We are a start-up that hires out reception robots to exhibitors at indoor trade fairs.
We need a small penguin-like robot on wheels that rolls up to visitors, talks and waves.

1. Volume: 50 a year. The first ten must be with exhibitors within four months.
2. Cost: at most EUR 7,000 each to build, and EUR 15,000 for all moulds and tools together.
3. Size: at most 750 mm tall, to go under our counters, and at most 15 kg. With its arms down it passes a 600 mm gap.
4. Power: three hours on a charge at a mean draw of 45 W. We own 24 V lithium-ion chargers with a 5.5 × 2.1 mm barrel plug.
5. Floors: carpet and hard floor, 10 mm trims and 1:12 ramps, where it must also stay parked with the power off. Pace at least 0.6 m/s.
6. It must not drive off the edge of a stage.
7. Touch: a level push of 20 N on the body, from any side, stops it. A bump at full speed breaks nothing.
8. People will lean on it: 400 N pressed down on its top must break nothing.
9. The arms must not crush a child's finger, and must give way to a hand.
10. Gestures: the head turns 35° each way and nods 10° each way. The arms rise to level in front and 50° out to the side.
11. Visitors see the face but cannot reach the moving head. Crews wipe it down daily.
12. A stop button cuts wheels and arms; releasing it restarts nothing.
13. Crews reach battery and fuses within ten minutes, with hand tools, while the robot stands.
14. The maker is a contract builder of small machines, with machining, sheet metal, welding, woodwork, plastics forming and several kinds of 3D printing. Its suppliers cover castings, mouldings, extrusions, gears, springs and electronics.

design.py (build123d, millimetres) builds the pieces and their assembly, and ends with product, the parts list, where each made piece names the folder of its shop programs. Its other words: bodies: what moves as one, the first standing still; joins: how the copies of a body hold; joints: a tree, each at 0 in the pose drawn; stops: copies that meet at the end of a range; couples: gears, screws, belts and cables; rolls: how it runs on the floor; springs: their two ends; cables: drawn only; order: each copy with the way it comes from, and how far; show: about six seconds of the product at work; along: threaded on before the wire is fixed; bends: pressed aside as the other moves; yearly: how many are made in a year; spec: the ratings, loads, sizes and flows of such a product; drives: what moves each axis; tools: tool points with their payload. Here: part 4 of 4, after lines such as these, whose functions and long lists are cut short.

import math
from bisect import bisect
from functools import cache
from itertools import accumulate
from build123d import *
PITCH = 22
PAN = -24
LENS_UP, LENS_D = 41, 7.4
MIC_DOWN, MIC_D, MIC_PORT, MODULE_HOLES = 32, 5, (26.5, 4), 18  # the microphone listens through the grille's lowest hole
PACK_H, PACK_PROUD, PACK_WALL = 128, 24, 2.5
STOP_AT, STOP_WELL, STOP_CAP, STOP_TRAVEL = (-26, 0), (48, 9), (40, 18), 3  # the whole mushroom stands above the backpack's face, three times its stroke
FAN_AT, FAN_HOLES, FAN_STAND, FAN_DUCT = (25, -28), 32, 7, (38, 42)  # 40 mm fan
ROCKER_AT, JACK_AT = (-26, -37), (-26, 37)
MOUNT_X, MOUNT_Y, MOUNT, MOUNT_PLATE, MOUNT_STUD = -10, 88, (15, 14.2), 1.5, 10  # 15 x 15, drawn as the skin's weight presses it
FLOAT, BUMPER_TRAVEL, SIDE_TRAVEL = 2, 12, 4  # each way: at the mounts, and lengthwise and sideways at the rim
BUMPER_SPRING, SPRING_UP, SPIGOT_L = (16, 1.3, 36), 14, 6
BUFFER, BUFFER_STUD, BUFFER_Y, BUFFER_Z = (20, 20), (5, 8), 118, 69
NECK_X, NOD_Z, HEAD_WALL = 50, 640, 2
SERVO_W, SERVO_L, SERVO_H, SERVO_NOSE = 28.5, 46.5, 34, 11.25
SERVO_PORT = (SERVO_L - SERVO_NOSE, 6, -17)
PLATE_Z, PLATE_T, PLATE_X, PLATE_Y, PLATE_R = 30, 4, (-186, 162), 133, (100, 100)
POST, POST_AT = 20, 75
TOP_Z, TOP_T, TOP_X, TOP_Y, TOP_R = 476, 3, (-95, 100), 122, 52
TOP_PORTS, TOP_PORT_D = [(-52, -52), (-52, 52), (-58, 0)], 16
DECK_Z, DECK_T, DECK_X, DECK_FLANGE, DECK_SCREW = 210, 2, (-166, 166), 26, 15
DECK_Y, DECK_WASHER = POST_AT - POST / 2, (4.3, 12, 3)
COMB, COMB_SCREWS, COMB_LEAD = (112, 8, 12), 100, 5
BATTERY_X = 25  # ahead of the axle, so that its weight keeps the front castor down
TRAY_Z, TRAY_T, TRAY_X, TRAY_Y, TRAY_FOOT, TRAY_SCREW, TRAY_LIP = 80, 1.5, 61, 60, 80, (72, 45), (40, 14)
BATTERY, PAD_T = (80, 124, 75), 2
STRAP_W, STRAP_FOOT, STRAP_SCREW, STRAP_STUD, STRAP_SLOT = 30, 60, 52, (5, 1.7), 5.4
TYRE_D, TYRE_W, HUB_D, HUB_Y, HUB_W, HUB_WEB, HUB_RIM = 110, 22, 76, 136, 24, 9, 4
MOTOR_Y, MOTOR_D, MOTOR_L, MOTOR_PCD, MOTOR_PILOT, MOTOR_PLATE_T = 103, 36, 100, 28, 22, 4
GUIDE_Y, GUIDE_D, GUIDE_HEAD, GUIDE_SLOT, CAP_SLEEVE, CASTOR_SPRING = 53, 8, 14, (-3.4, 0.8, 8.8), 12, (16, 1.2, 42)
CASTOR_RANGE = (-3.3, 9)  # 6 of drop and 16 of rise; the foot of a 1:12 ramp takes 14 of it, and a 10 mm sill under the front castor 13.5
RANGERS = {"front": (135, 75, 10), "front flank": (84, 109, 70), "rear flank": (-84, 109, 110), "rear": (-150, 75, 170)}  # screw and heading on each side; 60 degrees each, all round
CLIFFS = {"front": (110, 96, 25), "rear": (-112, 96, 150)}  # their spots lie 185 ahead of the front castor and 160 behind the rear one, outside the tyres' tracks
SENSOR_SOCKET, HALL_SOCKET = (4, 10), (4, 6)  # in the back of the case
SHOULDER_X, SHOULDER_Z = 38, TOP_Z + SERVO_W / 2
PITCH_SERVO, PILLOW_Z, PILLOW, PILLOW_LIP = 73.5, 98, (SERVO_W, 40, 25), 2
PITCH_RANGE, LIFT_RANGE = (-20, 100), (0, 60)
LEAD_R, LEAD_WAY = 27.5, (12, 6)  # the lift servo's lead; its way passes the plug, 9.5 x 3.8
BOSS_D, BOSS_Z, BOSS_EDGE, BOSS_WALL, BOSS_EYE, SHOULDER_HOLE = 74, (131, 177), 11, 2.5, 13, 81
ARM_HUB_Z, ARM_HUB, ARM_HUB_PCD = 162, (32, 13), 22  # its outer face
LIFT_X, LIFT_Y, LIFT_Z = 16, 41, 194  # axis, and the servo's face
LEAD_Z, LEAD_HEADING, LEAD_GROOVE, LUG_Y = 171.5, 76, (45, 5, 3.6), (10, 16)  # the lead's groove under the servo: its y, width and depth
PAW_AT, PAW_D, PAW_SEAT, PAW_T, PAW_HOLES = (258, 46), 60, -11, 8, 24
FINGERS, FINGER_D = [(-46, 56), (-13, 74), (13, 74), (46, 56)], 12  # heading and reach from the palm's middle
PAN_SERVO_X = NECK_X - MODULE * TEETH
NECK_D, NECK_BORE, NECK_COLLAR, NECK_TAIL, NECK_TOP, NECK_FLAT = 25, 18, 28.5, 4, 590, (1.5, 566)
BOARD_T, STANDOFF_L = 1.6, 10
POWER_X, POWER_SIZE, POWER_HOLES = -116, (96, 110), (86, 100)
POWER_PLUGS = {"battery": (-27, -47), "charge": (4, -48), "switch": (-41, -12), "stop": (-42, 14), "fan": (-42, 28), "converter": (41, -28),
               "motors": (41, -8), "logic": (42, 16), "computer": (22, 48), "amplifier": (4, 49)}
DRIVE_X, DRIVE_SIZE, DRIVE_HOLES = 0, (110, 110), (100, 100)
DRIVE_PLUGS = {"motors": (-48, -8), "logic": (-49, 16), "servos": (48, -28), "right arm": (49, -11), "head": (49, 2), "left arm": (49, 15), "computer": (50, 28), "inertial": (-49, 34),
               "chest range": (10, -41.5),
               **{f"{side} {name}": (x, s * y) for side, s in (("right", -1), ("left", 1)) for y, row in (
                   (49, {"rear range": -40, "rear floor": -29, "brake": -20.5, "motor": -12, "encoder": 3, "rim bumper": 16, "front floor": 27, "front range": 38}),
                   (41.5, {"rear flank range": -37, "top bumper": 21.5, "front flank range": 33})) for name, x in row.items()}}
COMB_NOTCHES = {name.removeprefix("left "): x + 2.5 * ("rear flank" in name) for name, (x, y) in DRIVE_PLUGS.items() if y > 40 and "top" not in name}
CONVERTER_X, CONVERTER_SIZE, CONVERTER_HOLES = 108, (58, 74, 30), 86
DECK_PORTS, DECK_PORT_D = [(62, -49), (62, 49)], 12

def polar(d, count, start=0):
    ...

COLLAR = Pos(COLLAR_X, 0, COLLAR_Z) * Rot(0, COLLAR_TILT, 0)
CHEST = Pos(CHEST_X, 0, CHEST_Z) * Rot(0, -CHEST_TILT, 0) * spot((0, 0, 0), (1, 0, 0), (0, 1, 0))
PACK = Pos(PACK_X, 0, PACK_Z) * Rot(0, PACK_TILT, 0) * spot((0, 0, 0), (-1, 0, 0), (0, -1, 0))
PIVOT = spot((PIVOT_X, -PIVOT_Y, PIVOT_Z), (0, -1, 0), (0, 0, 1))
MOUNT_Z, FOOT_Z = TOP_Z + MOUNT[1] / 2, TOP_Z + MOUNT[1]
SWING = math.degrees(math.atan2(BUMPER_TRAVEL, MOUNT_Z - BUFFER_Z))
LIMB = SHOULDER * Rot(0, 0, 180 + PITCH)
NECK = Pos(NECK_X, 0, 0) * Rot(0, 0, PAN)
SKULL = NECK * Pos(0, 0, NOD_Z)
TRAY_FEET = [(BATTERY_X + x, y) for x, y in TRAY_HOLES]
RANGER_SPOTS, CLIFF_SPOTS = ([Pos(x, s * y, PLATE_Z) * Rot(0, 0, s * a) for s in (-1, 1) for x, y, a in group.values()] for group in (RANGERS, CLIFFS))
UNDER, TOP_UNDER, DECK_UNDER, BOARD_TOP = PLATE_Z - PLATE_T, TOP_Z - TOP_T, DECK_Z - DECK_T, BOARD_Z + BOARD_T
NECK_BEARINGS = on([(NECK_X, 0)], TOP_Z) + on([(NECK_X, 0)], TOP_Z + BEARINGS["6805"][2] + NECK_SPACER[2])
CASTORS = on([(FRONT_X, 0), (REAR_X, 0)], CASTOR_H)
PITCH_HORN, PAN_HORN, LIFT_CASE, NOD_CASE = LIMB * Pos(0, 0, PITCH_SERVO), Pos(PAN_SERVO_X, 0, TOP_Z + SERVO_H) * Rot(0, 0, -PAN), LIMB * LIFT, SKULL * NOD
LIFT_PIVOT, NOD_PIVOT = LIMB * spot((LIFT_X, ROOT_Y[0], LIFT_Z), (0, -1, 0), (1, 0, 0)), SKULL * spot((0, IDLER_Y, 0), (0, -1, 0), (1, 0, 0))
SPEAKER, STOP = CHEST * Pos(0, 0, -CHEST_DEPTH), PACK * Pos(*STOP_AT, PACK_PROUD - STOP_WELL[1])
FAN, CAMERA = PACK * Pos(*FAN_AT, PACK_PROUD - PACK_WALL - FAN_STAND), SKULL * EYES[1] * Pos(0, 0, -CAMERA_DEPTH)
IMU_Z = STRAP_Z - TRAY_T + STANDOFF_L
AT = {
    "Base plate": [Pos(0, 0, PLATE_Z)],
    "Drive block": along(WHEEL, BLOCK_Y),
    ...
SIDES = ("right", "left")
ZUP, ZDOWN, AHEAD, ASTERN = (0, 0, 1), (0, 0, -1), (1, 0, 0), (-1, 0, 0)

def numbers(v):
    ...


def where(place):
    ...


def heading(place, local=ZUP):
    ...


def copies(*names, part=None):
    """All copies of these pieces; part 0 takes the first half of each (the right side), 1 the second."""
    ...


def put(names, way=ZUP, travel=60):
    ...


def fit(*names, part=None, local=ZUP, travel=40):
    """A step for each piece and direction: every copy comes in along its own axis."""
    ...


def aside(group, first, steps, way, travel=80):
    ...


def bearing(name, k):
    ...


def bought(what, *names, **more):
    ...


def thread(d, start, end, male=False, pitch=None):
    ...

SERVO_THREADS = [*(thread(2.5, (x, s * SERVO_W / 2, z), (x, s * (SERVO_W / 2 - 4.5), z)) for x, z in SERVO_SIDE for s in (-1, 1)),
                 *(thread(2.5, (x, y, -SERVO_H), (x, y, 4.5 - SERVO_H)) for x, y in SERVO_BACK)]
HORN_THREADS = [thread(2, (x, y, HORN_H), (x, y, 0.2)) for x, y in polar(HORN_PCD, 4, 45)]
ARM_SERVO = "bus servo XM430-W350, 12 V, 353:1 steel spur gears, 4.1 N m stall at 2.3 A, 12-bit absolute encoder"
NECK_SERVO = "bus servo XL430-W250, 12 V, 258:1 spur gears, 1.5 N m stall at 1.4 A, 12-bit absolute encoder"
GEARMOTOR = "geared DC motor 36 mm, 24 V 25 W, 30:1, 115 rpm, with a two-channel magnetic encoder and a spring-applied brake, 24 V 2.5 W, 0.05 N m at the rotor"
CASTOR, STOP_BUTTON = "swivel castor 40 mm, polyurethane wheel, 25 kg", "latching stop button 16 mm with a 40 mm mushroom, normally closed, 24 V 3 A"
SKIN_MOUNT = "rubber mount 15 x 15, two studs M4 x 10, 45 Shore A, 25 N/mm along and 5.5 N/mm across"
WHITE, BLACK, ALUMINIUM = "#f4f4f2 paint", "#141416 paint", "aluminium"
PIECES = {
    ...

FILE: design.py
    **bought("INSERT M4x8", "Castor insert", "Mount insert"),
    **bought("INSERT M5x8", "Rib insert"),
    **bought("MAGNET 6x3", "Bumper magnet"),
    **bought("ISO4026 M4x5", "Axle set screw"),
    **bought("ISO10511 M4", "Mount nut"),
    **bought("ISO4035 M8x1", "Socket nut"),
    **bought("ISO4762 M2x10", "Pinion screw"),
    **bought("ISO4762 M2x5", "Shaft screw", "Carrier screw"),
    **bought("ISO4762 M2x6", "Root screw"),
    **bought("ISO2338 3x8", "Plate dowel", "Housing dowel"),
    **bought("ISO4762 M3x10", "Motor screw", "Bumper block screw"),
    **bought("ISO4762 M3x12", "Shoulder cap screw"),
    **bought("ISO4762 M3x20", "Hub screw"),
    **bought("ISO4762 M4x10", "Shoulder block screw", "Housing screw", "Pivot block screw"),
    **bought("ISO4762 M4x12", "Motor plate screw", "Arm end screw", "Guide screw"),
    **bought("ISO4762 M4x30", "Deck screw"),
    **bought("ISO4762 M5x14", "Drive block screw"),
    **bought("ISO4762 M5x16", "Post foot screw", "Post head screw"),
    **bought("ISO7380 M2.5x5", "Lid screw"),
    **bought("ISO7380 M2.5x6", "Computer screw", "Pitch servo screw", "Lift servo screw", "Pan servo screw", "Nod servo screw"),
    **bought("ISO7380 M3x6", "Cover screw", "Sensor screw", "Top sensor screw", "Inertial screw", "Board screw", "Yoke screw"),
    **bought("ISO7380 M4x10", "Wheel screw", "Spring cap screw", "Rear castor screw"),
    **bought("ISO7380 M4x12", "Comb screw"),
    **bought("ISO7380 M4x6", "Front castor screw", "Bracket screw", "Tray screw", "Strap screw"),
    **bought("ISO7380 M4x8", "Converter screw"),
    **bought("STANDOFF M2.5x10", "Computer standoff"),
    **bought("STANDOFF M3x10", "Inertial standoff", "Board standoff"),
    **bought("TAPPING 2.2x6.5", "Camera screw", "Microphone screw", "Chest sensor screw"),
    **bought("TAPPING 2.9x13", "Arm screw"),
    **bought("TAPPING 2.9x16", "Head screw", "Fan screw", "Skirt screw"),
    **bought("TAPPING 2.9x9.5", "Paw screw", "Speaker screw", "Rim sensor screw"),
    **bought("ISO10642 M3x10", "Nape screw", "Flank screw", finish=WHITE),
    **bought("ISO10642 M3x16", "Collar screw", finish="blackened steel"),
    **bought("BEARING 6000", "Wheel bearing outer", "Wheel bearing inner"),
    **bought("BEARING 6800", "Shoulder bearing outer", "Shoulder bearing inner"),
    **bought("BEARING 6805", "Neck bearing outer", "Neck bearing inner"),
    **bought("BEARING 684", "Lift bearing outer", "Lift bearing inner", "Nod bearing outer", "Nod bearing inner"),

    **bought("shoulder screw 4 x 6, M3", "Lift pivot", "Nod pivot", material="stainless steel 303", grams=1.5, threads=[thread(3, (0, 0, 0), (0, 0, -5), True)]),
    **bought("shoulder screw 6 x 12.5, M5", "Castor pivot", material="stainless steel 303", grams=7, threads=[thread(5, (0, 0, 0), (0, 0, -9), True)]),
    **bought("shoulder screw 5 x 1.7, M4", "Strap stud", material="stainless steel 303", grams=2, threads=[thread(4, (0, 0, 0), (0, 0, -5), True)]),
    **bought("parallel key DIN 6885 A 3 x 3 x 8", "Wheel key", "Arm key", material="steel C45", grams=0.5),
    **bought("parallel key DIN 6885 A 3 x 3 x 16", "Gear key", material="steel C45", grams=1),
    **bought("retaining ring without lugs for a 25 shaft, groove 23.9 x 1.3", "Neck ring", material="spring steel", grams=1.6, flexible=True),
    **bought(SKIN_MOUNT, "Mount foot", "Mount head", finish="zinc steel", material="mild steel S235", grams=3, threads=[thread(4, (0, 0, 0), (0, 0, -MOUNT_STUD), True)]),
    **bought(SKIN_MOUNT, "Mount rubber", finish="black rubber", material="rubber NR", grams=2),
    **bought("rubber buffer 20 x 20, stud M5 x 8, 55 Shore A, 650 N and 1.9 J at 7 mm", "Buffer", finish="black rubber", material="rubber NR", grams=12,
             threads=[thread(5, (0, 0, 0), (0, 0, -BUFFER_STUD[1]), True)]),
    **bought("penny washer 4.3 x 16 x 1", "Wheel washer", material="stainless steel 304", grams=1.5),
    **bought("thick washer 4.3 x 12 x 3", "Deck washer", "Arm washer", finish="blackened steel", material="mild steel S235", grams=2.3),
    **bought("cable grommet, hole 16, sheet 3", "Shoulder grommet", finish="black rubber", material="rubber EPDM", grams=1),
    **bought("cable grommet, hole 12, sheet 2", "Deck grommet", finish="black rubber", material="rubber EPDM", grams=0.6),
    **bought("solid tyre 110 x 22, bore 76", "Tyre", material="rubber NR", finish="black rubber", grams=120),
    **bought(GEARMOTOR, "Gearmotor", finish="zinc steel", material="mild steel S235", grams=460, threads=[thread(3, (x, y, 0), (x, y, -7)) for x, y in polar(MOTOR_PCD, 4)]),
    **bought(GEARMOTOR, "Gearmotor shaft", finish="steel", material="steel C45", grams=10),
    **bought(ARM_SERVO, "Pitch servo", "Lift servo", finish="black plastic", material="aluminium A380", grams=78, threads=SERVO_THREADS),
    **bought(ARM_SERVO, "Pitch horn", "Lift horn", finish=ALUMINIUM, material="aluminium 6061-T6", grams=4, threads=HORN_THREADS),
    **bought(NECK_SERVO, "Pan servo", "Nod servo", finish="black plastic", material="PA6-GF30", grams=54, threads=SERVO_THREADS),
    **bought(NECK_SERVO, "Pan horn", "Nod horn", finish=ALUMINIUM, material="aluminium 6061-T6", grams=3, threads=HORN_THREADS),
    **bought(CASTOR, "Castor plate", "Castor fork", finish="zinc steel", material="mild steel S235", grams=35),
    **bought(CASTOR, "Castor wheel", finish="black plastic", material="PA6", grams=22),
    **bought("lithium-ion pack 7S3P, 24 V 8 Ah, with protection board and thermistor", "Battery", finish="#2458a8 plastic", material="PVC", grams=1400),
    **bought("DC converter 24 V to 12 V 15 A, potted", "Servo converter", finish=ALUMINIUM, material="aluminium A380", grams=260),
    **bought("single-board computer with wireless, 5 V 7 W, with heat sink", "Computer", finish="green plastic", material="FR4", grams=55),
    **bought("class D amplifier module 5 V 3 W", "Amplifier", finish="blue plastic", material="FR4", grams=12),
    **bought("inertial module, 6 axes, 5 V", "Inertial sensor", finish="blue plastic", material="FR4", grams=3),
    **bought("time-of-flight range sensor 5 V, 8 x 8 zones over 60 x 60 degrees, to 3 m, with its own processor, I2C", "Range sensor", finish="black plastic", material="ABS", grams=4),
    **bought("time-of-flight range module 5 V with a 7 mm lens, 8 x 8 zones over 60 x 60 degrees, to 3 m, with its own processor, I2C", "Chest sensor", finish="black plastic", material="FR4", grams=3),
    **bought("infrared range sensor 5 V, one beam, to 0.5 m, 100 readings a second, analogue", "Floor sensor", finish="black plastic", material="ABS", grams=3),
    **bought("three-axis Hall sensor 5 V, 130 mT, 1,000 readings a second, I2C", "Bumper sensor", finish="black plastic", material="PC", grams=3),
    **bought("speaker 50 mm, 4 ohm 3 W", "Speaker", finish="blackened steel", material="mild steel S235", grams=55),
    **bought("USB microphone module 5 V", "Microphone", finish="green plastic", material="FR4", grams=3),
    **bought("USB camera module 5 V, 26 x 26", "Camera", finish="black plastic", material="FR4", grams=6),
    **bought("fan 40 x 10, 5 V 0.7 W", "Fan", finish="black plastic", material="PBT-GF30", grams=14),
    **bought(STOP_BUTTON, "Stop button", finish="black plastic", material="PA6", grams=12, threads=[thread(16, (0, 0, 0), (0, 0, -12), True, 1)]),
    **bought(STOP_BUTTON, "Stop cap", finish="red plastic", material="PA6", grams=6),
    **bought("ring nut M16 x 1", "Stop nut", finish="black plastic", material="PA6", grams=1, threads=[thread(16, (0, 0, 0), (0, 0, 4), False, 1)]),
    **bought("SWITCH rocker", "Main switch"),
    **bought("JACK 5.5x2.1", "Charge socket"),
}

BODIES = {
    "base": [],
    **{f"{side} wheel": copies("Gearmotor shaft", "Axle", "Axle set screw", "Wheel bearing inner", "Axle spacer", "Wheel key", "Wheel hub", "Tyre", "Wheel washer", "Wheel screw", part=k)
       for k, side in enumerate(SIDES)},
    **{f"{side} shoulder": [f"{side.title()} shoulder link-1", f"{side.title()} servo lid-1",
                            *copies("Pitch horn", "Shoulder shaft", "Shaft screw", "Shoulder bearing inner", "Shaft spacer", "Arm key", "Arm hub", "Arm washer", "Arm end screw",
                                    "Hub insert", "Hub screw", "Lift servo", "Lift servo screw", "Lid screw", "Lift bearing outer", part=k)] for k, side in enumerate(SIDES)},
    **{f"{side} arm": [f"{side.title()} forearm-1", f"{side.title()} arm cover-1",
                       *copies("Lift horn", "Root screw", "Lift bearing inner", "Lift insert", "Lift pivot", "Paw", "Paw screw", "Arm screw", part=k)] for k, side in enumerate(SIDES)},
    "pinion": copies("Pan horn", "Pan pinion", "Pinion screw"),
    "neck": copies("Neck shaft", "Neck bearing inner", "Pan gear", "Gear key", "Neck ring", "Nod yoke", "Yoke screw", "Nod servo", "Nod servo screw", "Nod insert", "Nod pivot", "Nod bearing inner"),
    "head": copies("Nod horn", "Head carrier", "Carrier screw", "Nod bearing outer", "Face", "Head back", "Head screw", "Eye", "Camera", "Camera screw"),
    "castor arm": ["Castor arm-1", "Castor plate-2", *copies("Castor insert", "Rear castor screw")],
    **{f"{end} {name}": [f"Castor {piece}-{k + 1}"] for k, end in enumerate(("front", "rear")) for name, piece in (("fork", "fork"), ("roller", "wheel"))},
    "mounts": copies("Mount rubber", part=0),
    "skin": copies("Front shell", "Front rib", "Seam strip", "Chest frame", "Chest grille", "Speaker", "Speaker screw", "Microphone", "Microphone screw", "Chest sensor", "Chest sensor screw",
                   "Bumper", "Buffer", "Rib insert", "Bumper magnet", "Mount head", "Mount insert",
                   "Rear shell", "Rear rib", "Skirt", "Skirt screw", "Flank insert", "Flank screw", "Nape insert", "Nape screw", "Backpack", "Stop button", "Stop nut", "Main switch",
                   "Charge socket", "Socket nut", "Fan", "Fan screw", "Collar seat", "Seat insert", "Neck cowl", "Dome gasket", "Dome", "Collar", "Collar screw", "Ear hood", "Ear disc"),
    "stop cap": ["Stop cap-1"],
}


def joint(name, fixed, moves, place, axis, span=None, kind="hinge", **more):
    return {"name": name, "type": kind, "on": fixed, "moves": moves, "at": where(place), "axis": numbers(axis), **({"range": list(span)} if span else {}), **more}


SKIN_CENTRE, SWINGS = Pos(MOUNT_X, -MOUNT_Y, MOUNT_Z), numbers((-SWING, SWING))
JOINTS = [
    *(joint(f"{side} wheel", "base", f"{side} wheel", AT["Axle"][k], (0, 1, 0)) for k, side in enumerate(SIDES)),
    *(joint(f"{side} pitch", "base", f"{side} shoulder", AT["Shoulder block"][k], (0, -1, 0), [a - PITCH for a in PITCH_RANGE]) for k, side in enumerate(SIDES)),
    *(joint(f"{side} lift", f"{side} shoulder", f"{side} arm", AT["Lift servo"][k], heading(LIFT_CASE, (0, 0, 1 - 2 * k)), LIFT_RANGE) for k, side in enumerate(SIDES)),
    joint("pan", "base", "neck", NECK_BEARINGS[0], ZUP, (-40 - PAN, 40 - PAN)),
    joint("pan pinion", "base", "pinion", PAN_HORN, ZUP),
    joint("nod", "neck", "head", SKULL, heading(NOD_CASE), (-15, 15)),
    joint("castor spring", "base", "castor arm", PIVOT, (0, 1, 0), CASTOR_RANGE, lifted=True),  # it also drops into dips of the floor
    *(joint(f"{end} swivel", fixed, f"{end} fork", CASTORS[k], ZUP) for k, (end, fixed) in enumerate((("front", "base"), ("rear", "castor arm")))),
    *(joint(f"{end} roller", f"{end} fork", f"{end} roller", AT["Castor wheel"][k], (0, 1, 0)) for k, end in enumerate(("front", "rear"))),
    joint("bumper float", "base", "mounts", SKIN_CENTRE, AHEAD, (-FLOAT, FLOAT), "slide"),
    joint("bumper", "mounts", "skin", SKIN_CENTRE, (0, 1, 0), kind="turn-slide", range={"slide": [-FLOAT, FLOAT], "turn": SWINGS}),
    joint("stop", "skin", "stop cap", STOP, heading(STOP, ZDOWN), (0, STOP_TRAVEL), "slide", holds_by=["Stop button-1", "Stop cap-1"]),
]

JOINS = [
    *([copy, host, "press"] for name, host in (("Castor nut", "Castor bracket-1"), ("Tray nut", "Battery tray-1"), ("Inertial standoff", "Battery strap-1"),
                                                ("Deck nut", "Electronics deck-1"), ("Comb nut", "Electronics deck-1"), ("Converter nut", "Electronics deck-1"), ("Board standoff", "Electronics deck-1"),
                                                ("Computer standoff", "Electronics deck-1"), ("Housing dowel", "Neck housing-1"), ("Seat insert", "Collar seat-1"),
                                                ("Nape insert", "Collar seat-1"), ("Nod insert", "Nod yoke-1"), ("Mount insert", "Collar seat-1"), ("Castor insert", "Castor arm-1")) for copy in copies(name)),
    *([copy, host, "press"] for k, host in enumerate(("Front rib-1", "Rear rib-1")) for copy in copies("Rib insert", part=k)),
    *([copy, host, "glue"] for k, host in enumerate(("Front rib-1", "Collar seat-1")) for copy in copies("Bumper magnet", part=k)),
    *([copy, "Neck shaft-1", "snap"] for copy in copies("Neck ring")),
    *([copy, host, "press"] for k, side in enumerate(("Right", "Left"))
      for name, host in (("Hub insert", f"{side} shoulder link-1"), ("Lift insert", f"{side} forearm-1"), ("Plate dowel", f"Drive block-{k + 1}"), ("Flank insert", f"Seam strip-{k + 1}"))
      for copy in copies(name, part=k)),
    *([copy, host, "glue"] for name, host in (("Front rib", "Front shell-1"), ("Seam strip", "Front shell-1"), ("Chest frame", "Front shell-1"), ("Chest grille", "Front shell-1"),
                                               ("Rear rib", "Rear shell-1"), ("Backpack", "Rear shell-1"), ("Eye", "Face-1"),
                                               ("Nod bearing outer", "Head carrier-1"), ("Ear hood", "Collar-1"), ("Ear disc", "Ear hood-1"), ("Battery pad", "Battery strap-1")) for copy in copies(name)),
    *([f"{a}-{k}", f"{b}-{k}", how] for k in (1, 2) for a, b, how in (("Tyre", "Wheel hub", "glue"), ("Felt ring", "Shoulder cap", "glue"))),
    *([f"Lift bearing outer-{k + 1}", f"{side.title()} shoulder link-1", "glue"] for k, side in enumerate(SIDES)),
    ["Main switch-1", "Backpack-1", "snap"],
]


def wheel_steps(k):
    out, some = heading(AT["Axle"][k]), lambda *names: copies(*names, part=k)
    inward = [-c for c in out]
    return aside(f"{SIDES[k]} drive", some("Drive block"), [
        *put(some("Plate dowel"), inward), *put(bearing("Wheel", 2 * k + 1), out), *put([f"Wheel spacer-{k + 1}", f"Axle spacer-{2 * k + 1}"], out), *put(bearing("Wheel", 2 * k + 2), out),
        *fit("Bearing cover", "Cover screw", part=k), *put(some("Axle"), inward),
        *aside(f"{SIDES[k]} motor", some("Gearmotor", "Gearmotor shaft"), fit("Motor plate", "Motor screw", part=k), inward),
        *fit("Motor plate screw", "Axle set screw", part=k, travel=110), *put([f"Axle spacer-{2 * k + 2}"], out), *fit("Wheel key", part=k),
        *aside(f"{SIDES[k]} wheel", some("Wheel hub"), fit("Tyre", part=k), out), *fit("Wheel washer", "Wheel screw", part=k)], ZUP)


def shoulder_steps(k):
    """The shaft slides through the bearings by hand, so no force passes through their balls or the servo."""
    out, some = heading(AT["Shoulder block"][k]), lambda *names: copies(*names, part=k)
    between, *outer = some("Shaft spacer")
    return aside(f"{SIDES[k]} shoulder drive", some("Shoulder block"), [
        *put(bearing("Shoulder", 2 * k + 1), out), *put([f"Shoulder spacer-{k + 1}", between], out), *put(bearing("Shoulder", 2 * k + 2), out), *fit("Shoulder cap", "Shoulder cap screw", "Felt ring", part=k),
        *aside(f"{SIDES[k]} pitch servo", some("Pitch servo", "Pitch horn"), fit("Shoulder shaft", "Shaft screw", part=k, travel=95), [-c for c in out], 80),
        *put(outer[:1], out), *put(outer[1:], out), *fit("Arm key", part=k)], ZUP)


def arm_steps(k):
    out, side, some = heading(AT["Shoulder block"][k]), SIDES[k].title(), lambda *names: copies(*names, part=k)
    facing = heading(AT["Paw"][k])
    return aside(f"{SIDES[k]} limb", [f"{side} shoulder link-1"], [
        *fit("Hub insert", part=k), *put(some("Arm hub"), [-c for c in out]), *fit("Hub screw", part=k),
        *put(bearing("Lift", k + 1), heading(LIFT_CASE)),
        *aside(f"{SIDES[k]} forearm", [f"{side} forearm-1"], [*fit("Lift insert", part=k), *fit("Paw", part=k, local=ZDOWN), *fit("Paw screw", part=k),
                                                            *put(some("Lift servo", "Lift horn"), out), *fit("Root screw", part=k)], out),
        *fit("Lift servo screw", "Lift pivot", part=k), *put([f"{side} servo lid-1"], out), *fit("Lid screw", part=k),
        *put([f"{side} arm cover-1"], facing), *fit("Arm screw", part=k)], out) + fit("Arm washer", "Arm end screw", part=k, travel=90)


AXIS = heading(COLLAR)
ORDER = [
    {"put": ["Base plate-1"]},
    *wheel_steps(0), *wheel_steps(1), *fit("Drive block screw"),
    *aside("front castor", ["Castor bracket-1"], [*fit("Castor nut"), *put(copies("Castor plate", "Castor fork", "Castor wheel", part=0), ZDOWN), *fit("Front castor screw", travel=55)], ZUP),
    *fit("Bracket screw", "Pivot block", "Pivot block screw", "Guide pin", "Guide screw"),
    *aside("rear castor", ["Castor arm-1"], [*fit("Castor insert"), *put(copies("Castor plate", "Castor fork", "Castor wheel", part=1), ZDOWN), *fit("Rear castor screw", travel=55)], ZUP, 110),
    *fit("Castor pivot"), *fit("Castor spring", travel=70), *put(copies("Spring cap")), *fit("Spring cap screw", "Range sensor", "Floor sensor", "Sensor screw"),
    *fit("Bumper block", "Bumper block screw"), *fit("Bumper sensor", part=0), *fit("Rim sensor screw"), *fit("Bumper spring", travel=12),
    *aside("tray", ["Battery tray-1"], fit("Tray nut", "Strap stud"), ZUP), *fit("Tray screw", "Battery"),
    {"group": "strap", "steps": [{"put": ["Battery strap-1"]}, *fit("Inertial standoff", "Battery pad", local=ZDOWN, travel=90), *fit("Inertial sensor", "Inertial screw")]},
    {"put": ["@strap"], "path": [[0, STRAP_W / 2 + 6, 0], [0, 0, 90]]}, *fit("Strap screw", travel=100),
    *aside("electronics", ["Electronics deck-1"], [
        *fit("Deck nut", "Comb nut", "Converter nut", "Deck grommet"), *fit("Lead comb", local=(0, 1, 0)), *fit("Comb screw"), *fit("Board standoff", "Computer standoff", "Servo converter", local=ZDOWN),
        *fit("Converter screw", "Power board", "Drive board", "Computer", "Amplifier", "Board screw", "Computer screw"),
        *put(["Post-1", "Post-3"], (0, -1, 0)), *put(["Post-2", "Post-4"], (0, 1, 0)), *fit("Deck washer", "Deck screw")], ZUP, 180),  # the posts go onto the deck from the sides
    *fit("Post foot screw"),
    *aside("shoulders", ["Shoulder deck-1"], [
        *fit("Shoulder grommet"), *fit("Bumper sensor", part=1), *fit("Top sensor screw"), *shoulder_steps(0), *shoulder_steps(1), *fit("Shoulder block screw", "Pitch servo screw"),
        *aside("neck", ["Neck housing-1"], [*fit("Housing dowel", local=ZDOWN), *put(bearing("Neck", 2), ZDOWN), *put(["Neck spacer-1"], ZDOWN), *put(bearing("Neck", 1), ZDOWN), *fit("Neck shaft", "Gear key"),
                                           *fit("Pan gear", "Neck ring", travel=95)], ZUP),
        *fit("Housing screw"), *aside("pan servo", copies("Pan servo", "Pan horn"), fit("Pan pinion", "Pinion screw"), ASTERN), *fit("Pan servo screw")], ZUP),
    *fit("Post head screw"),
    *aside("front", ["Front shell-1"], [
        *aside("front rib", ["Front rib-1"], [*fit("Rib insert", "Buffer", part=0, travel=20), *fit("Bumper magnet", part=0, local=ZDOWN, travel=10), *put(["Bumper-1"], ZDOWN), *fit("Skirt screw", part=0)], ASTERN, 200), *put(copies("Seam strip"), ASTERN), *fit("Flank insert"),
        *put(["Chest frame-1"], heading(COLLAR, ASTERN), 160), *put(copies("Speaker", "Microphone", "Chest sensor"), heading(CHEST, ZDOWN)),
        *fit("Speaker screw", "Microphone screw", "Chest sensor screw", "Chest grille")], AHEAD, 260),
    *aside("seat", ["Collar seat-1"], [  # the front half stands on a block under its apron until the collar's screws hang it on the seat
        *fit("Seat insert", "Nape insert", "Mount insert"), *fit("Bumper magnet", part=1, local=ZDOWN),
        *(step for k in (0, 1) for step in put(copies("Mount foot", "Mount rubber", "Mount head", part=k), ZDOWN))], ZUP, 200),
    *fit("Mount nut"), *arm_steps(0), *arm_steps(1), {"put": ["Neck cowl-1"], "path": [[6 * c for c in AXIS], [0, 0, 160]]},
    *aside("head", ["Nod yoke-1"], [
        *fit("Nod insert"), *put(copies("Nod servo", "Nod horn")), *fit("Nod servo screw"),
        *aside("carrier", ["Head carrier-1"], put(bearing("Nod", 1), heading(NOD_PIVOT)), ZUP), *fit("Carrier screw", "Nod pivot"),
        *aside("face", ["Face-1"], [*fit("Eye"), *fit("Camera", local=ZDOWN, travel=70), *fit("Camera screw", travel=70)], heading(SKULL, AHEAD)),
        *put(["Head back-1"], heading(SKULL, ASTERN), 80), *fit("Head screw", travel=70)], ZUP, 140),
    *fit("Yoke screw"),
    *fit("Dome gasket", "Dome", travel=180),
    *aside("collar", ["Collar-1"], [*fit("Ear hood"), *fit("Ear disc")], AXIS, 200), *fit("Collar screw"),
    *aside("back", ["Rear shell-1"], [  # last on and first off: three screws, all reached while the robot stands, open the way to pack, fuse, boards and plugs
        *aside("rear rib", ["Rear rib-1"], [*fit("Rib insert", "Buffer", part=1, travel=20), *put(["Skirt-1"], ZDOWN), *fit("Skirt screw", part=1)], AHEAD, 280),
        *aside("backpack", ["Backpack-1"], [*put(copies("Stop button", "Stop cap"), heading(PACK)), *fit("Stop nut", "Main switch", "Charge socket", "Socket nut"),
                                            *fit("Fan", local=ZDOWN), *fit("Fan screw")], heading(PACK))], ASTERN, 260),
    *fit("Flank screw", "Nape screw"),
]

# Rails. Pack 24 V 8 Ah -> 15 A fuse -> 3 A fuse -> main switch -> VIN. The charge socket feeds the pack through a silicon diode, and the drive board senses it.
#   15 A fuse -> main relay -> isolating relay -> VM, 24 V 11 A peak. VIN -> stop button -> both coils, so either contact alone cuts the drives.
#   Start: ENABLE closes the isolating relay, VM fills from the stop button's side through 15 ohms (2 A at most), and CLOSE then closes the main relay on under 3 V.
#   The drive board reads VM at each step and refuses to run on a welded contact. The coils hold only while VM stands, or for 0.2 s after ENABLE rises, so releasing the button restarts nothing.
#   The dropped isolating relay empties VM through 15 ohms. VM -> RELEASE transistors -> the motors' spring-applied brakes ("brake" leads), 0.1 A each:
#   stopped, switched off or flat, each wheel is held with 1.5 N m, where a 1:12 ramp asks 0.31.
#   VM -> two DRV8871 bridges, 2.9 A limit each -> wheel motors ("motor" leads); their encoders -> drive board ("encoder" leads).
#   VM -> converter -> 12 V 15 A -> drive board's three bus sockets, each behind a 3 A fuse -> pitch then lift servo of each arm (limited to 1.4 A each), pan then nod servo (2.8 A).
#   Pitch and lift servos get the current that the arm's weight needs at its angle, and 0.15 A (0.25 N m) more: 12 N at most at the crank, the nose or the edge of the box.
#   VIN -> LM2596 -> 5 V 3 A -> computer, amplifier and fan. VIN -> the drive board's own LM2596 -> 5 V 1.2 A -> encoders, range, floor, bumper and inertial sensors.
#   Two TCA9548A switches, at 0x70 and 0x71, give each of the nine range sensors and four bumper sensors an I2C channel, a socket and a lead of its own.
#   Computer -> drive board (serial), camera and microphone (USB), amplifier -> speaker. No plug fits a socket of another rail.
# Driving. Eight range sensors look all round from the aprons, and one from the chest at seat and table edges. Within 0.4 m of anything the robot creeps at 0.1 m/s, and so does its tail in a turn.
#   A level push of 15 N at most, from any side and at any height, moves a magnet from its rest by 0.5 mm at the mounts or 1.5 mm at the rim; this, or a silent sensor, stops wheels and arms.
#   From the creep it stands in 7.5 mm, and 10.5 are left of the rim's stroke. A blow at full speed, 3 J, goes into two buffers, which take 3.8 J before the stop.
#   A stop from 0.66 m/s takes 170 mm (1.5 m/s2 on the tyres' grip, after 40 ms), inside the 185 mm that the floor sensors look ahead of the front castor.
#   The inertial sensor's pitch corrects their readings. The robot speeds up at 0.5 m/s2, backs at the creep only, and takes sills and ramps forward.
#   Weight and castor springs hold it upright with 5.7 N m: the front castor lifts at 1.6 m/s2, or 0.8 up a 1:12 ramp, and the springs bring it down again.
def lead(d, colours, *way):
    """Cores side by side, or one sheathed cable, along straight runs with corners of 3.5 diameters. A point is fixed to the base, or given as (body, point)."""
    way, colours = [(p[0], Vector(p[1])) if isinstance(p[0], str) else ("base", Vector(p)) for p in way], colours.split()
    runs = [(b - a).normalized() for (_, a), (_, b) in zip(way, way[1:])]
    across = runs[0].cross(runs[1]).normalized()
    through = [(*way[0], runs[0], across)]
    for (link, corner), before, after in zip(way[1:], runs, runs[1:]):
        turn = before.get_angle(after)
        reach = max((3 + len(colours) / 2) * d * math.tan(math.radians(turn) / 2), d)
        through.append((link, corner - before * reach, before, across))
        across = across.rotate(Axis((0, 0, 0), before.cross(after)), turn) if turn > 0.1 else across
        through.append((link, corner + after * reach, after, across))
    through.append((*way[-1], runs[-1], across))
    return [{"d": d, "finish": f"{colour} rubber", "through": [[link, numbers(p + side * d * (k - (len(colours) - 1) / 2)), numbers(v)] for link, p, v, side in through]}
            for k, colour in enumerate(colours)]


POWER, BUS = "red black", "black red yellow"


def power_plug(name, rise):
    x, y = POWER_PLUGS[name]
    return [(POWER_X + x, y, z) for z in (BOARD_TOP, BOARD_TOP + rise)]


def drive_plug(name, rise):
    x, y = DRIVE_PLUGS[name]
    return [(DRIVE_X + x, y, z) for z in (BOARD_TOP, BOARD_TOP + rise)]


def spots(place, *points):
    return [where(place * Pos(*p)) for p in points]


def on_skin(place, *points):
    return [("skin", p) for p in spots(place, *points)]


def down_the_comb(name, z):
    """From a plug near the drive board's edge, through the comb on the deck's flange, down to height z."""
    foot, (x, y, top) = drive_plug(name, 38 if "flank" in name else 30)
    notch, comb = COMB_NOTCHES[name.partition(" ")[2]], math.copysign(DECK_Y + COMB_LEAD, y)
    return [foot, (x, y, top), (notch, comb, top), (notch, comb, z)]


def over_the_side(name, lane, z):
    *way, (x, y, low) = down_the_comb(name, DECK_Z - 35)
    return [*way, (x, y, low), (x, math.copysign(lane, y), z)]


def sensor_lead(name, lane, place, back):
    """Down between drive block and post, where the ribs never reach, and along the base plate into the back of the sensor; it runs straight for so far behind the socket."""
    behind, socket = spots(place, (SENSOR_SOCKET[0] - back, 0, SENSOR_SOCKET[1]), (SENSOR_SOCKET[0], 0, SENSOR_SOCKET[1]))
    x, y, z = math.copysign(43, socket[0]), math.copysign(lane, socket[1]), socket[2]
    bypass = [(math.copysign(POST_AT + 20, x), y, z)] if abs(behind[1]) < POST_AT + POST / 2 else []
    return lead(2.5, "grey", *down_the_comb(name, DECK_Z - 35), (x, y, 130), (x, y, z), *bypass, behind, socket)


def side_leads(k):
    side, s, link = SIDES[k], 2 * k - 1, f"{SIDES[k]} shoulder"
    limb = lambda *points: [(link, (x, s * abs(y), z)) for x, y, z in spots(LIMB, *points)]
    port_x, port_y, (hole_x, hole_y), axle = SHOULDER_X - SERVO_PORT[0], s * (PITCH_SERVO + SERVO_PORT[2]), TOP_PORTS[k], TYRE_D / 2
    low, high, socket = SHOULDER_Z - SERVO_PORT[1], SHOULDER_Z + SERVO_PORT[1], (LIFT_X + SERVO_PORT[0], LIFT_Y - SERVO_PORT[2], LIFT_Z + SERVO_PORT[1])
    window, mouth = SHOULDER_X + LEAD_R, polar(2 * (LEAD_R - 2), 1, LEAD_HEADING)[0]
    rangers, cliffs = dict(zip(RANGERS, RANGER_SPOTS[k * len(RANGERS):])), dict(zip(CLIFFS, CLIFF_SPOTS[k * len(CLIFFS):]))
    rim, top = ([(HALL_SOCKET[0] - x, 0, HALL_SOCKET[1]) for x in (back, 0)] for back in (20, 22))
    lane, deep = LEAD_GROOVE[0], LIFT_Z - SERVO_W / 2 - LEAD_GROOVE[2] / 2
    return [
        *lead(1.8, POWER, *over_the_side(f"{side} motor", 90, 150), (-27, s * 90, 105), (-27, s * 90, axle), (-27, s * 34, axle), (-MOTOR_D / 2, s * 34, axle)),
        *lead(1.2, "blue blue", *over_the_side(f"{side} brake", 84, 150), (-32, s * 84, 105), (-32, s * 84, axle), (-32, s * 18, axle), (-MOTOR_D / 2, s * 18, axle)),
        *lead(2.5, "grey", *over_the_side(f"{side} encoder", 90, 150), (32, s * 90, 105), (32, s * 90, axle), (32, s * 8, axle), (MOTOR_D / 2 - 1.5, s * 8, axle)),
        *(core for end, place in rangers.items() for core in sensor_lead(f"{side} {end} range", 99 if "flank" in end else 88, place, 14)),
        *(core for end, place in cliffs.items() for core in sensor_lead(f"{side} {end} floor", 93, place, 11)),
        *lead(2.5, "grey", *down_the_comb(f"{side} rim bumper", DECK_Z - 35), *spots(AT["Bumper sensor"][k], (rim[0][0], 0, 36), *rim)),
        *lead(2.5, "grey", *drive_plug(f"{side} top bumper", 80), (hole_x + 1, hole_y + s * 3.5, 350), (hole_x + 1, hole_y + s * 3.5, low + 2), *spots(AT["Bumper sensor"][2 + k], *top)),
        *lead(1.2, BUS, *drive_plug(f"{side} arm", 70), (hole_x, hole_y, 330), (hole_x, hole_y, low), (port_x - 20, port_y, low), (port_x, port_y, low)),
        *lead(3, "black", (port_x, port_y, high), (port_x - 22, port_y, high), (port_x - 22, port_y, high + 30), (window, port_y, high + 30),  # sheathed, plugged at both servos; slack for the pitch
             (window, s * 90, SHOULDER_Z), (window, s * (BOSS_Z[0] + 9), SHOULDER_Z),
             *limb((*mouth, ARM_HUB_Z - 6), (*mouth, LEAD_Z), (LIFT_X - 5, lane, LEAD_Z), (LIFT_X + 16, lane, deep), (socket[0] + 11, lane, deep), (socket[0] + 11, *socket[1:]), socket)),
    ]


def pack_lead(d, colours, plug, x, y, z):
    """With a loop that lets the rear shell be drawn back before it is unplugged."""
    return lead(d, colours, *power_plug(plug, 70), (-75, POWER_PLUGS[plug][1], 330), *on_skin(PACK, (x, y, -60), (x, y, z)))


PI, AMP, PAN_PORT = AT["Computer"][0], AT["Amplifier"][0], (PAN_SERVO_X - SERVO_PORT[0], TOP_Z + SERVO_H + SERVO_PORT[2])
CONVERTER_PORTS = [[(x, y, DECK_UNDER - 16), (x, y / 2, DECK_UNDER - 16), (CONVERTER_X - CONVERTER_SIZE[0] / 2, y / 2, DECK_UNDER - 16)] for x, y in DECK_PORTS]
CABLES = [
    *side_leads(0), *side_leads(1),
    *lead(2.5, "grey", *drive_plug("inertial", 30), (-60, 72, BOARD_TOP + 30), (-60, 72, IMU_Z + 4), (-30, 35, IMU_Z + 4), (BATTERY_X, 35, IMU_Z + 4), (BATTERY_X, 10, IMU_Z + 4)),
    *lead(3, POWER, *power_plug("battery", 40), (-140, -85, BOARD_TOP + 40), (-140, -85, 140), (-140, -35, 140), (BATTERY_X - BATTERY[0] / 2, -35, 140)),
    *lead(1.8, "green", *power_plug("battery", 52), (-110, -78, BOARD_TOP + 52), (-110, -78, 100), (-100, TRAY_FEET[0][1], 100), (*TRAY_FEET[0], 100), (*TRAY_FEET[0], PLATE_Z + TRAY_T + 2)),  # frame to ground
    *pack_lead(2, "red red", "switch", *ROCKER_AT, PACK_PROUD - 17),
    *pack_lead(2, "black red", "charge", *JACK_AT, PACK_PROUD - 13),
    *pack_lead(1.4, "yellow yellow", "stop", *STOP_AT, PACK_PROUD - STOP_WELL[1] - 30),
    *pack_lead(1.2, POWER, "fan", FAN_AT[0] + 19, FAN_AT[1] + 8, PACK_PROUD - PACK_WALL - FAN_STAND - 10),
    *lead(2.4, POWER, *power_plug("converter", 40), (*DECK_PORTS[1], BOARD_TOP + 40), *CONVERTER_PORTS[1]),
    *lead(2.6, "orange black", *drive_plug("servos", 35), (*DECK_PORTS[0], BOARD_TOP + 35), *CONVERTER_PORTS[0]),
    *lead(2.4, POWER, *power_plug("motors", 35), *drive_plug("motors", 35)[::-1]),
    *lead(2, "grey", *power_plug("logic", 25), *drive_plug("logic", 25)[::-1]),
    *lead(1.8, POWER, *power_plug("computer", 46), *spots(PI, (-24.5, 22, BOARD_T + 46), (-24.5, 22, 10))),
    *lead(1.4, POWER, *power_plug("amplifier", 54), *spots(AMP, (5, 50, BOARD_T + 54), (5, 12, BOARD_T + 54), (5, 12, 10))),
    *lead(2, "grey", *drive_plug("computer", 28), *spots(PI, (-24.5, 8, BOARD_T + 28), (-24.5, 8, 10))),
    *lead(2, "black", *spots(PI, (22, 21, 7), (22, 21, 28)), *spots(AMP, (-6, 12, 28), (-6, 12, 10))),
    *lead(1.4, POWER, *spots(AMP, (0, -12, 10), (0, -12, 90)), *on_skin(SPEAKER, (0, -10, -50), (0, -10, -23))),
    *lead(2.5, "black", *spots(PI, (17, 54, 9), (17, 72, 9), (17, 72, 150)), *on_skin(SPEAKER, (0, -MIC_DOWN, -30), (0, -MIC_DOWN, -4))),
    *lead(2.5, "grey", *drive_plug("chest range", 120), (110, -40, 440), *on_skin(SPEAKER, (0, LENS_UP, -22), (0, LENS_UP, -4))),
    *lead(1.2, BUS, *drive_plug("head", 70), (*TOP_PORTS[2], 340), (TOP_PORTS[2][0], -3, 440), (TOP_PORTS[2][0], -3, PAN_PORT[1]), (PAN_PORT[0], -SERVO_PORT[1], PAN_PORT[1])),
    *lead(1.2, BUS, (PAN_PORT[0], SERVO_PORT[1], PAN_PORT[1]), (TOP_PORTS[2][0], 3, PAN_PORT[1]), (TOP_PORTS[2][0], 3, 445), (NECK_X - 5, 0, 430),  # slack for the pan
         *(("neck", p) for p in spots(NECK, (-5, 0, NECK_TOP - 20), (-SERVO_PORT[1], 0, NOD_Z - SERVO_PORT[0])))),
    *lead(2.5, "black", *spots(PI, (0, 54, 9), (0, 72, 9), (0, 72, 120)), (NECK_X + 3, 0, 400), (NECK_X + 3, 0, 520), *(("neck", p) for p in spots(NECK, (3, 0, 599), (3, 42, 599))),
         *(("head", p) for p in (*spots(SKULL, (19, 48, -8)), *spots(CAMERA, (0, 0, -19), (0, 0, -4))))),
]

product = {
    "name": "Penguin-like reception robot",
    "yearly": 50,
    "pieces": PIECES,
    "bodies": BODIES,
    "joins": JOINS,
    "joints": JOINTS,

    "stops": [
        *({"joint": "castor spring", "at": at, "between": ["Castor arm-1", stop]} for at, stop in zip(CASTOR_RANGE, ("Guide pin-1", "Spring cap-1"))),
        *({"joint": "bumper.turn", "at": at, "between": [rib, "Bumper block-1"]} for at, rib in zip(SWINGS, ("Rear rib-1", "Front rib-1"))),
        *({"joint": name, "at": at, "between": ["Collar seat-1", "Shoulder deck-1"]} for name in ("bumper float", "bumper.slide") for at in (-FLOAT, FLOAT)),
    ],
    "bends": [[buffer, f"Drive block-{k % 2 + 1}"] for k, buffer in enumerate(copies("Buffer"))],
    "couples": [{"follows": "pan pinion", "drive": "pan", "ratio": -1, "between": ["Pan pinion-1", "Pan gear-1"]}],
    "springs": [
        *({"copy": f"Castor spring-{k + 1}", "from": ["castor arm", where(p)], "to": ["base", where(p * Pos(0, 0, CASTOR_SPRING[2]))]} for k, p in enumerate(AT["Castor spring"])),
        *({"copy": f"Bumper spring-{k + 1}", "from": ["base", where(p)], "to": ["skin", where(p * Pos(0, 0, BUMPER_SPRING[2]))]} for k, p in enumerate(AT["Bumper spring"])),
    ],
    "drives": [
        *({"joint": f"{side} wheel", "by": copies("Gearmotor", "Gearmotor shaft", part=k), "rated": 1.0, "peak": 2.5, "speed": 690, "brake": True} for k, side in enumerate(SIDES)),
        *({"joint": f"{side} {name.lower()}", "by": copies(f"{name} servo", f"{name} horn", part=k), "rated": 0.82, "peak": 2.5, "speed": 90}  # at their current limit
          for name in ("Pitch", "Lift") for k, side in enumerate(SIDES)),
        {"joint": "pan", "by": copies("Pan servo", "Pan horn"), "rated": 0.28, "peak": 1.4, "speed": 120},
        {"joint": "nod", "by": copies("Nod servo", "Nod horn"), "rated": 0.3, "peak": 1.5, "speed": 90},
    ],
    "tools": [{"on": f"Paw-{k + 1}", "at": where(p * Pos(FINGERS[1][1], 0, -PAW_T)), "payload_kg": 0} for k, p in enumerate(AT["Paw"])],  # the arms only gesture
    "rolls": {"along": list(AHEAD), "wheels": [["right wheel", "Tyre-1"], ["left wheel", "Tyre-2"], ["front roller", "Castor wheel-1"], ["rear roller", "Castor wheel-2"]]},
    "cables": CABLES,
    "order": ORDER,
    "show": [
        {"move": {"roll": 400, "pan": 58}, "seconds": 1.6},
        {"move": {"pan": -PAN, "nod": 14, "right pitch": 75, "left pitch": -20}, "seconds": 1.2},
        {"move": {"nod": -12, "right lift": 45}, "seconds": 0.6},
        {"move": {"right lift": 5, "pan": -10}, "seconds": 0.6},
        {"move": {"right pitch": 35, "left pitch": 50, "right lift": 55, "left lift": 55, "nod": 8, "pan": -PAN}, "seconds": 1},
        {"move": {"roll": 0, "right pitch": 0, "left pitch": 0, "right lift": 0, "left lift": 0, "nod": 0, "pan": 0}, "seconds": 1.6},
    ],
    "spec": {"grams": 15000, "size": [None, None, 750], "volts": 24, "watts": 45, "run_hours": 3},
}
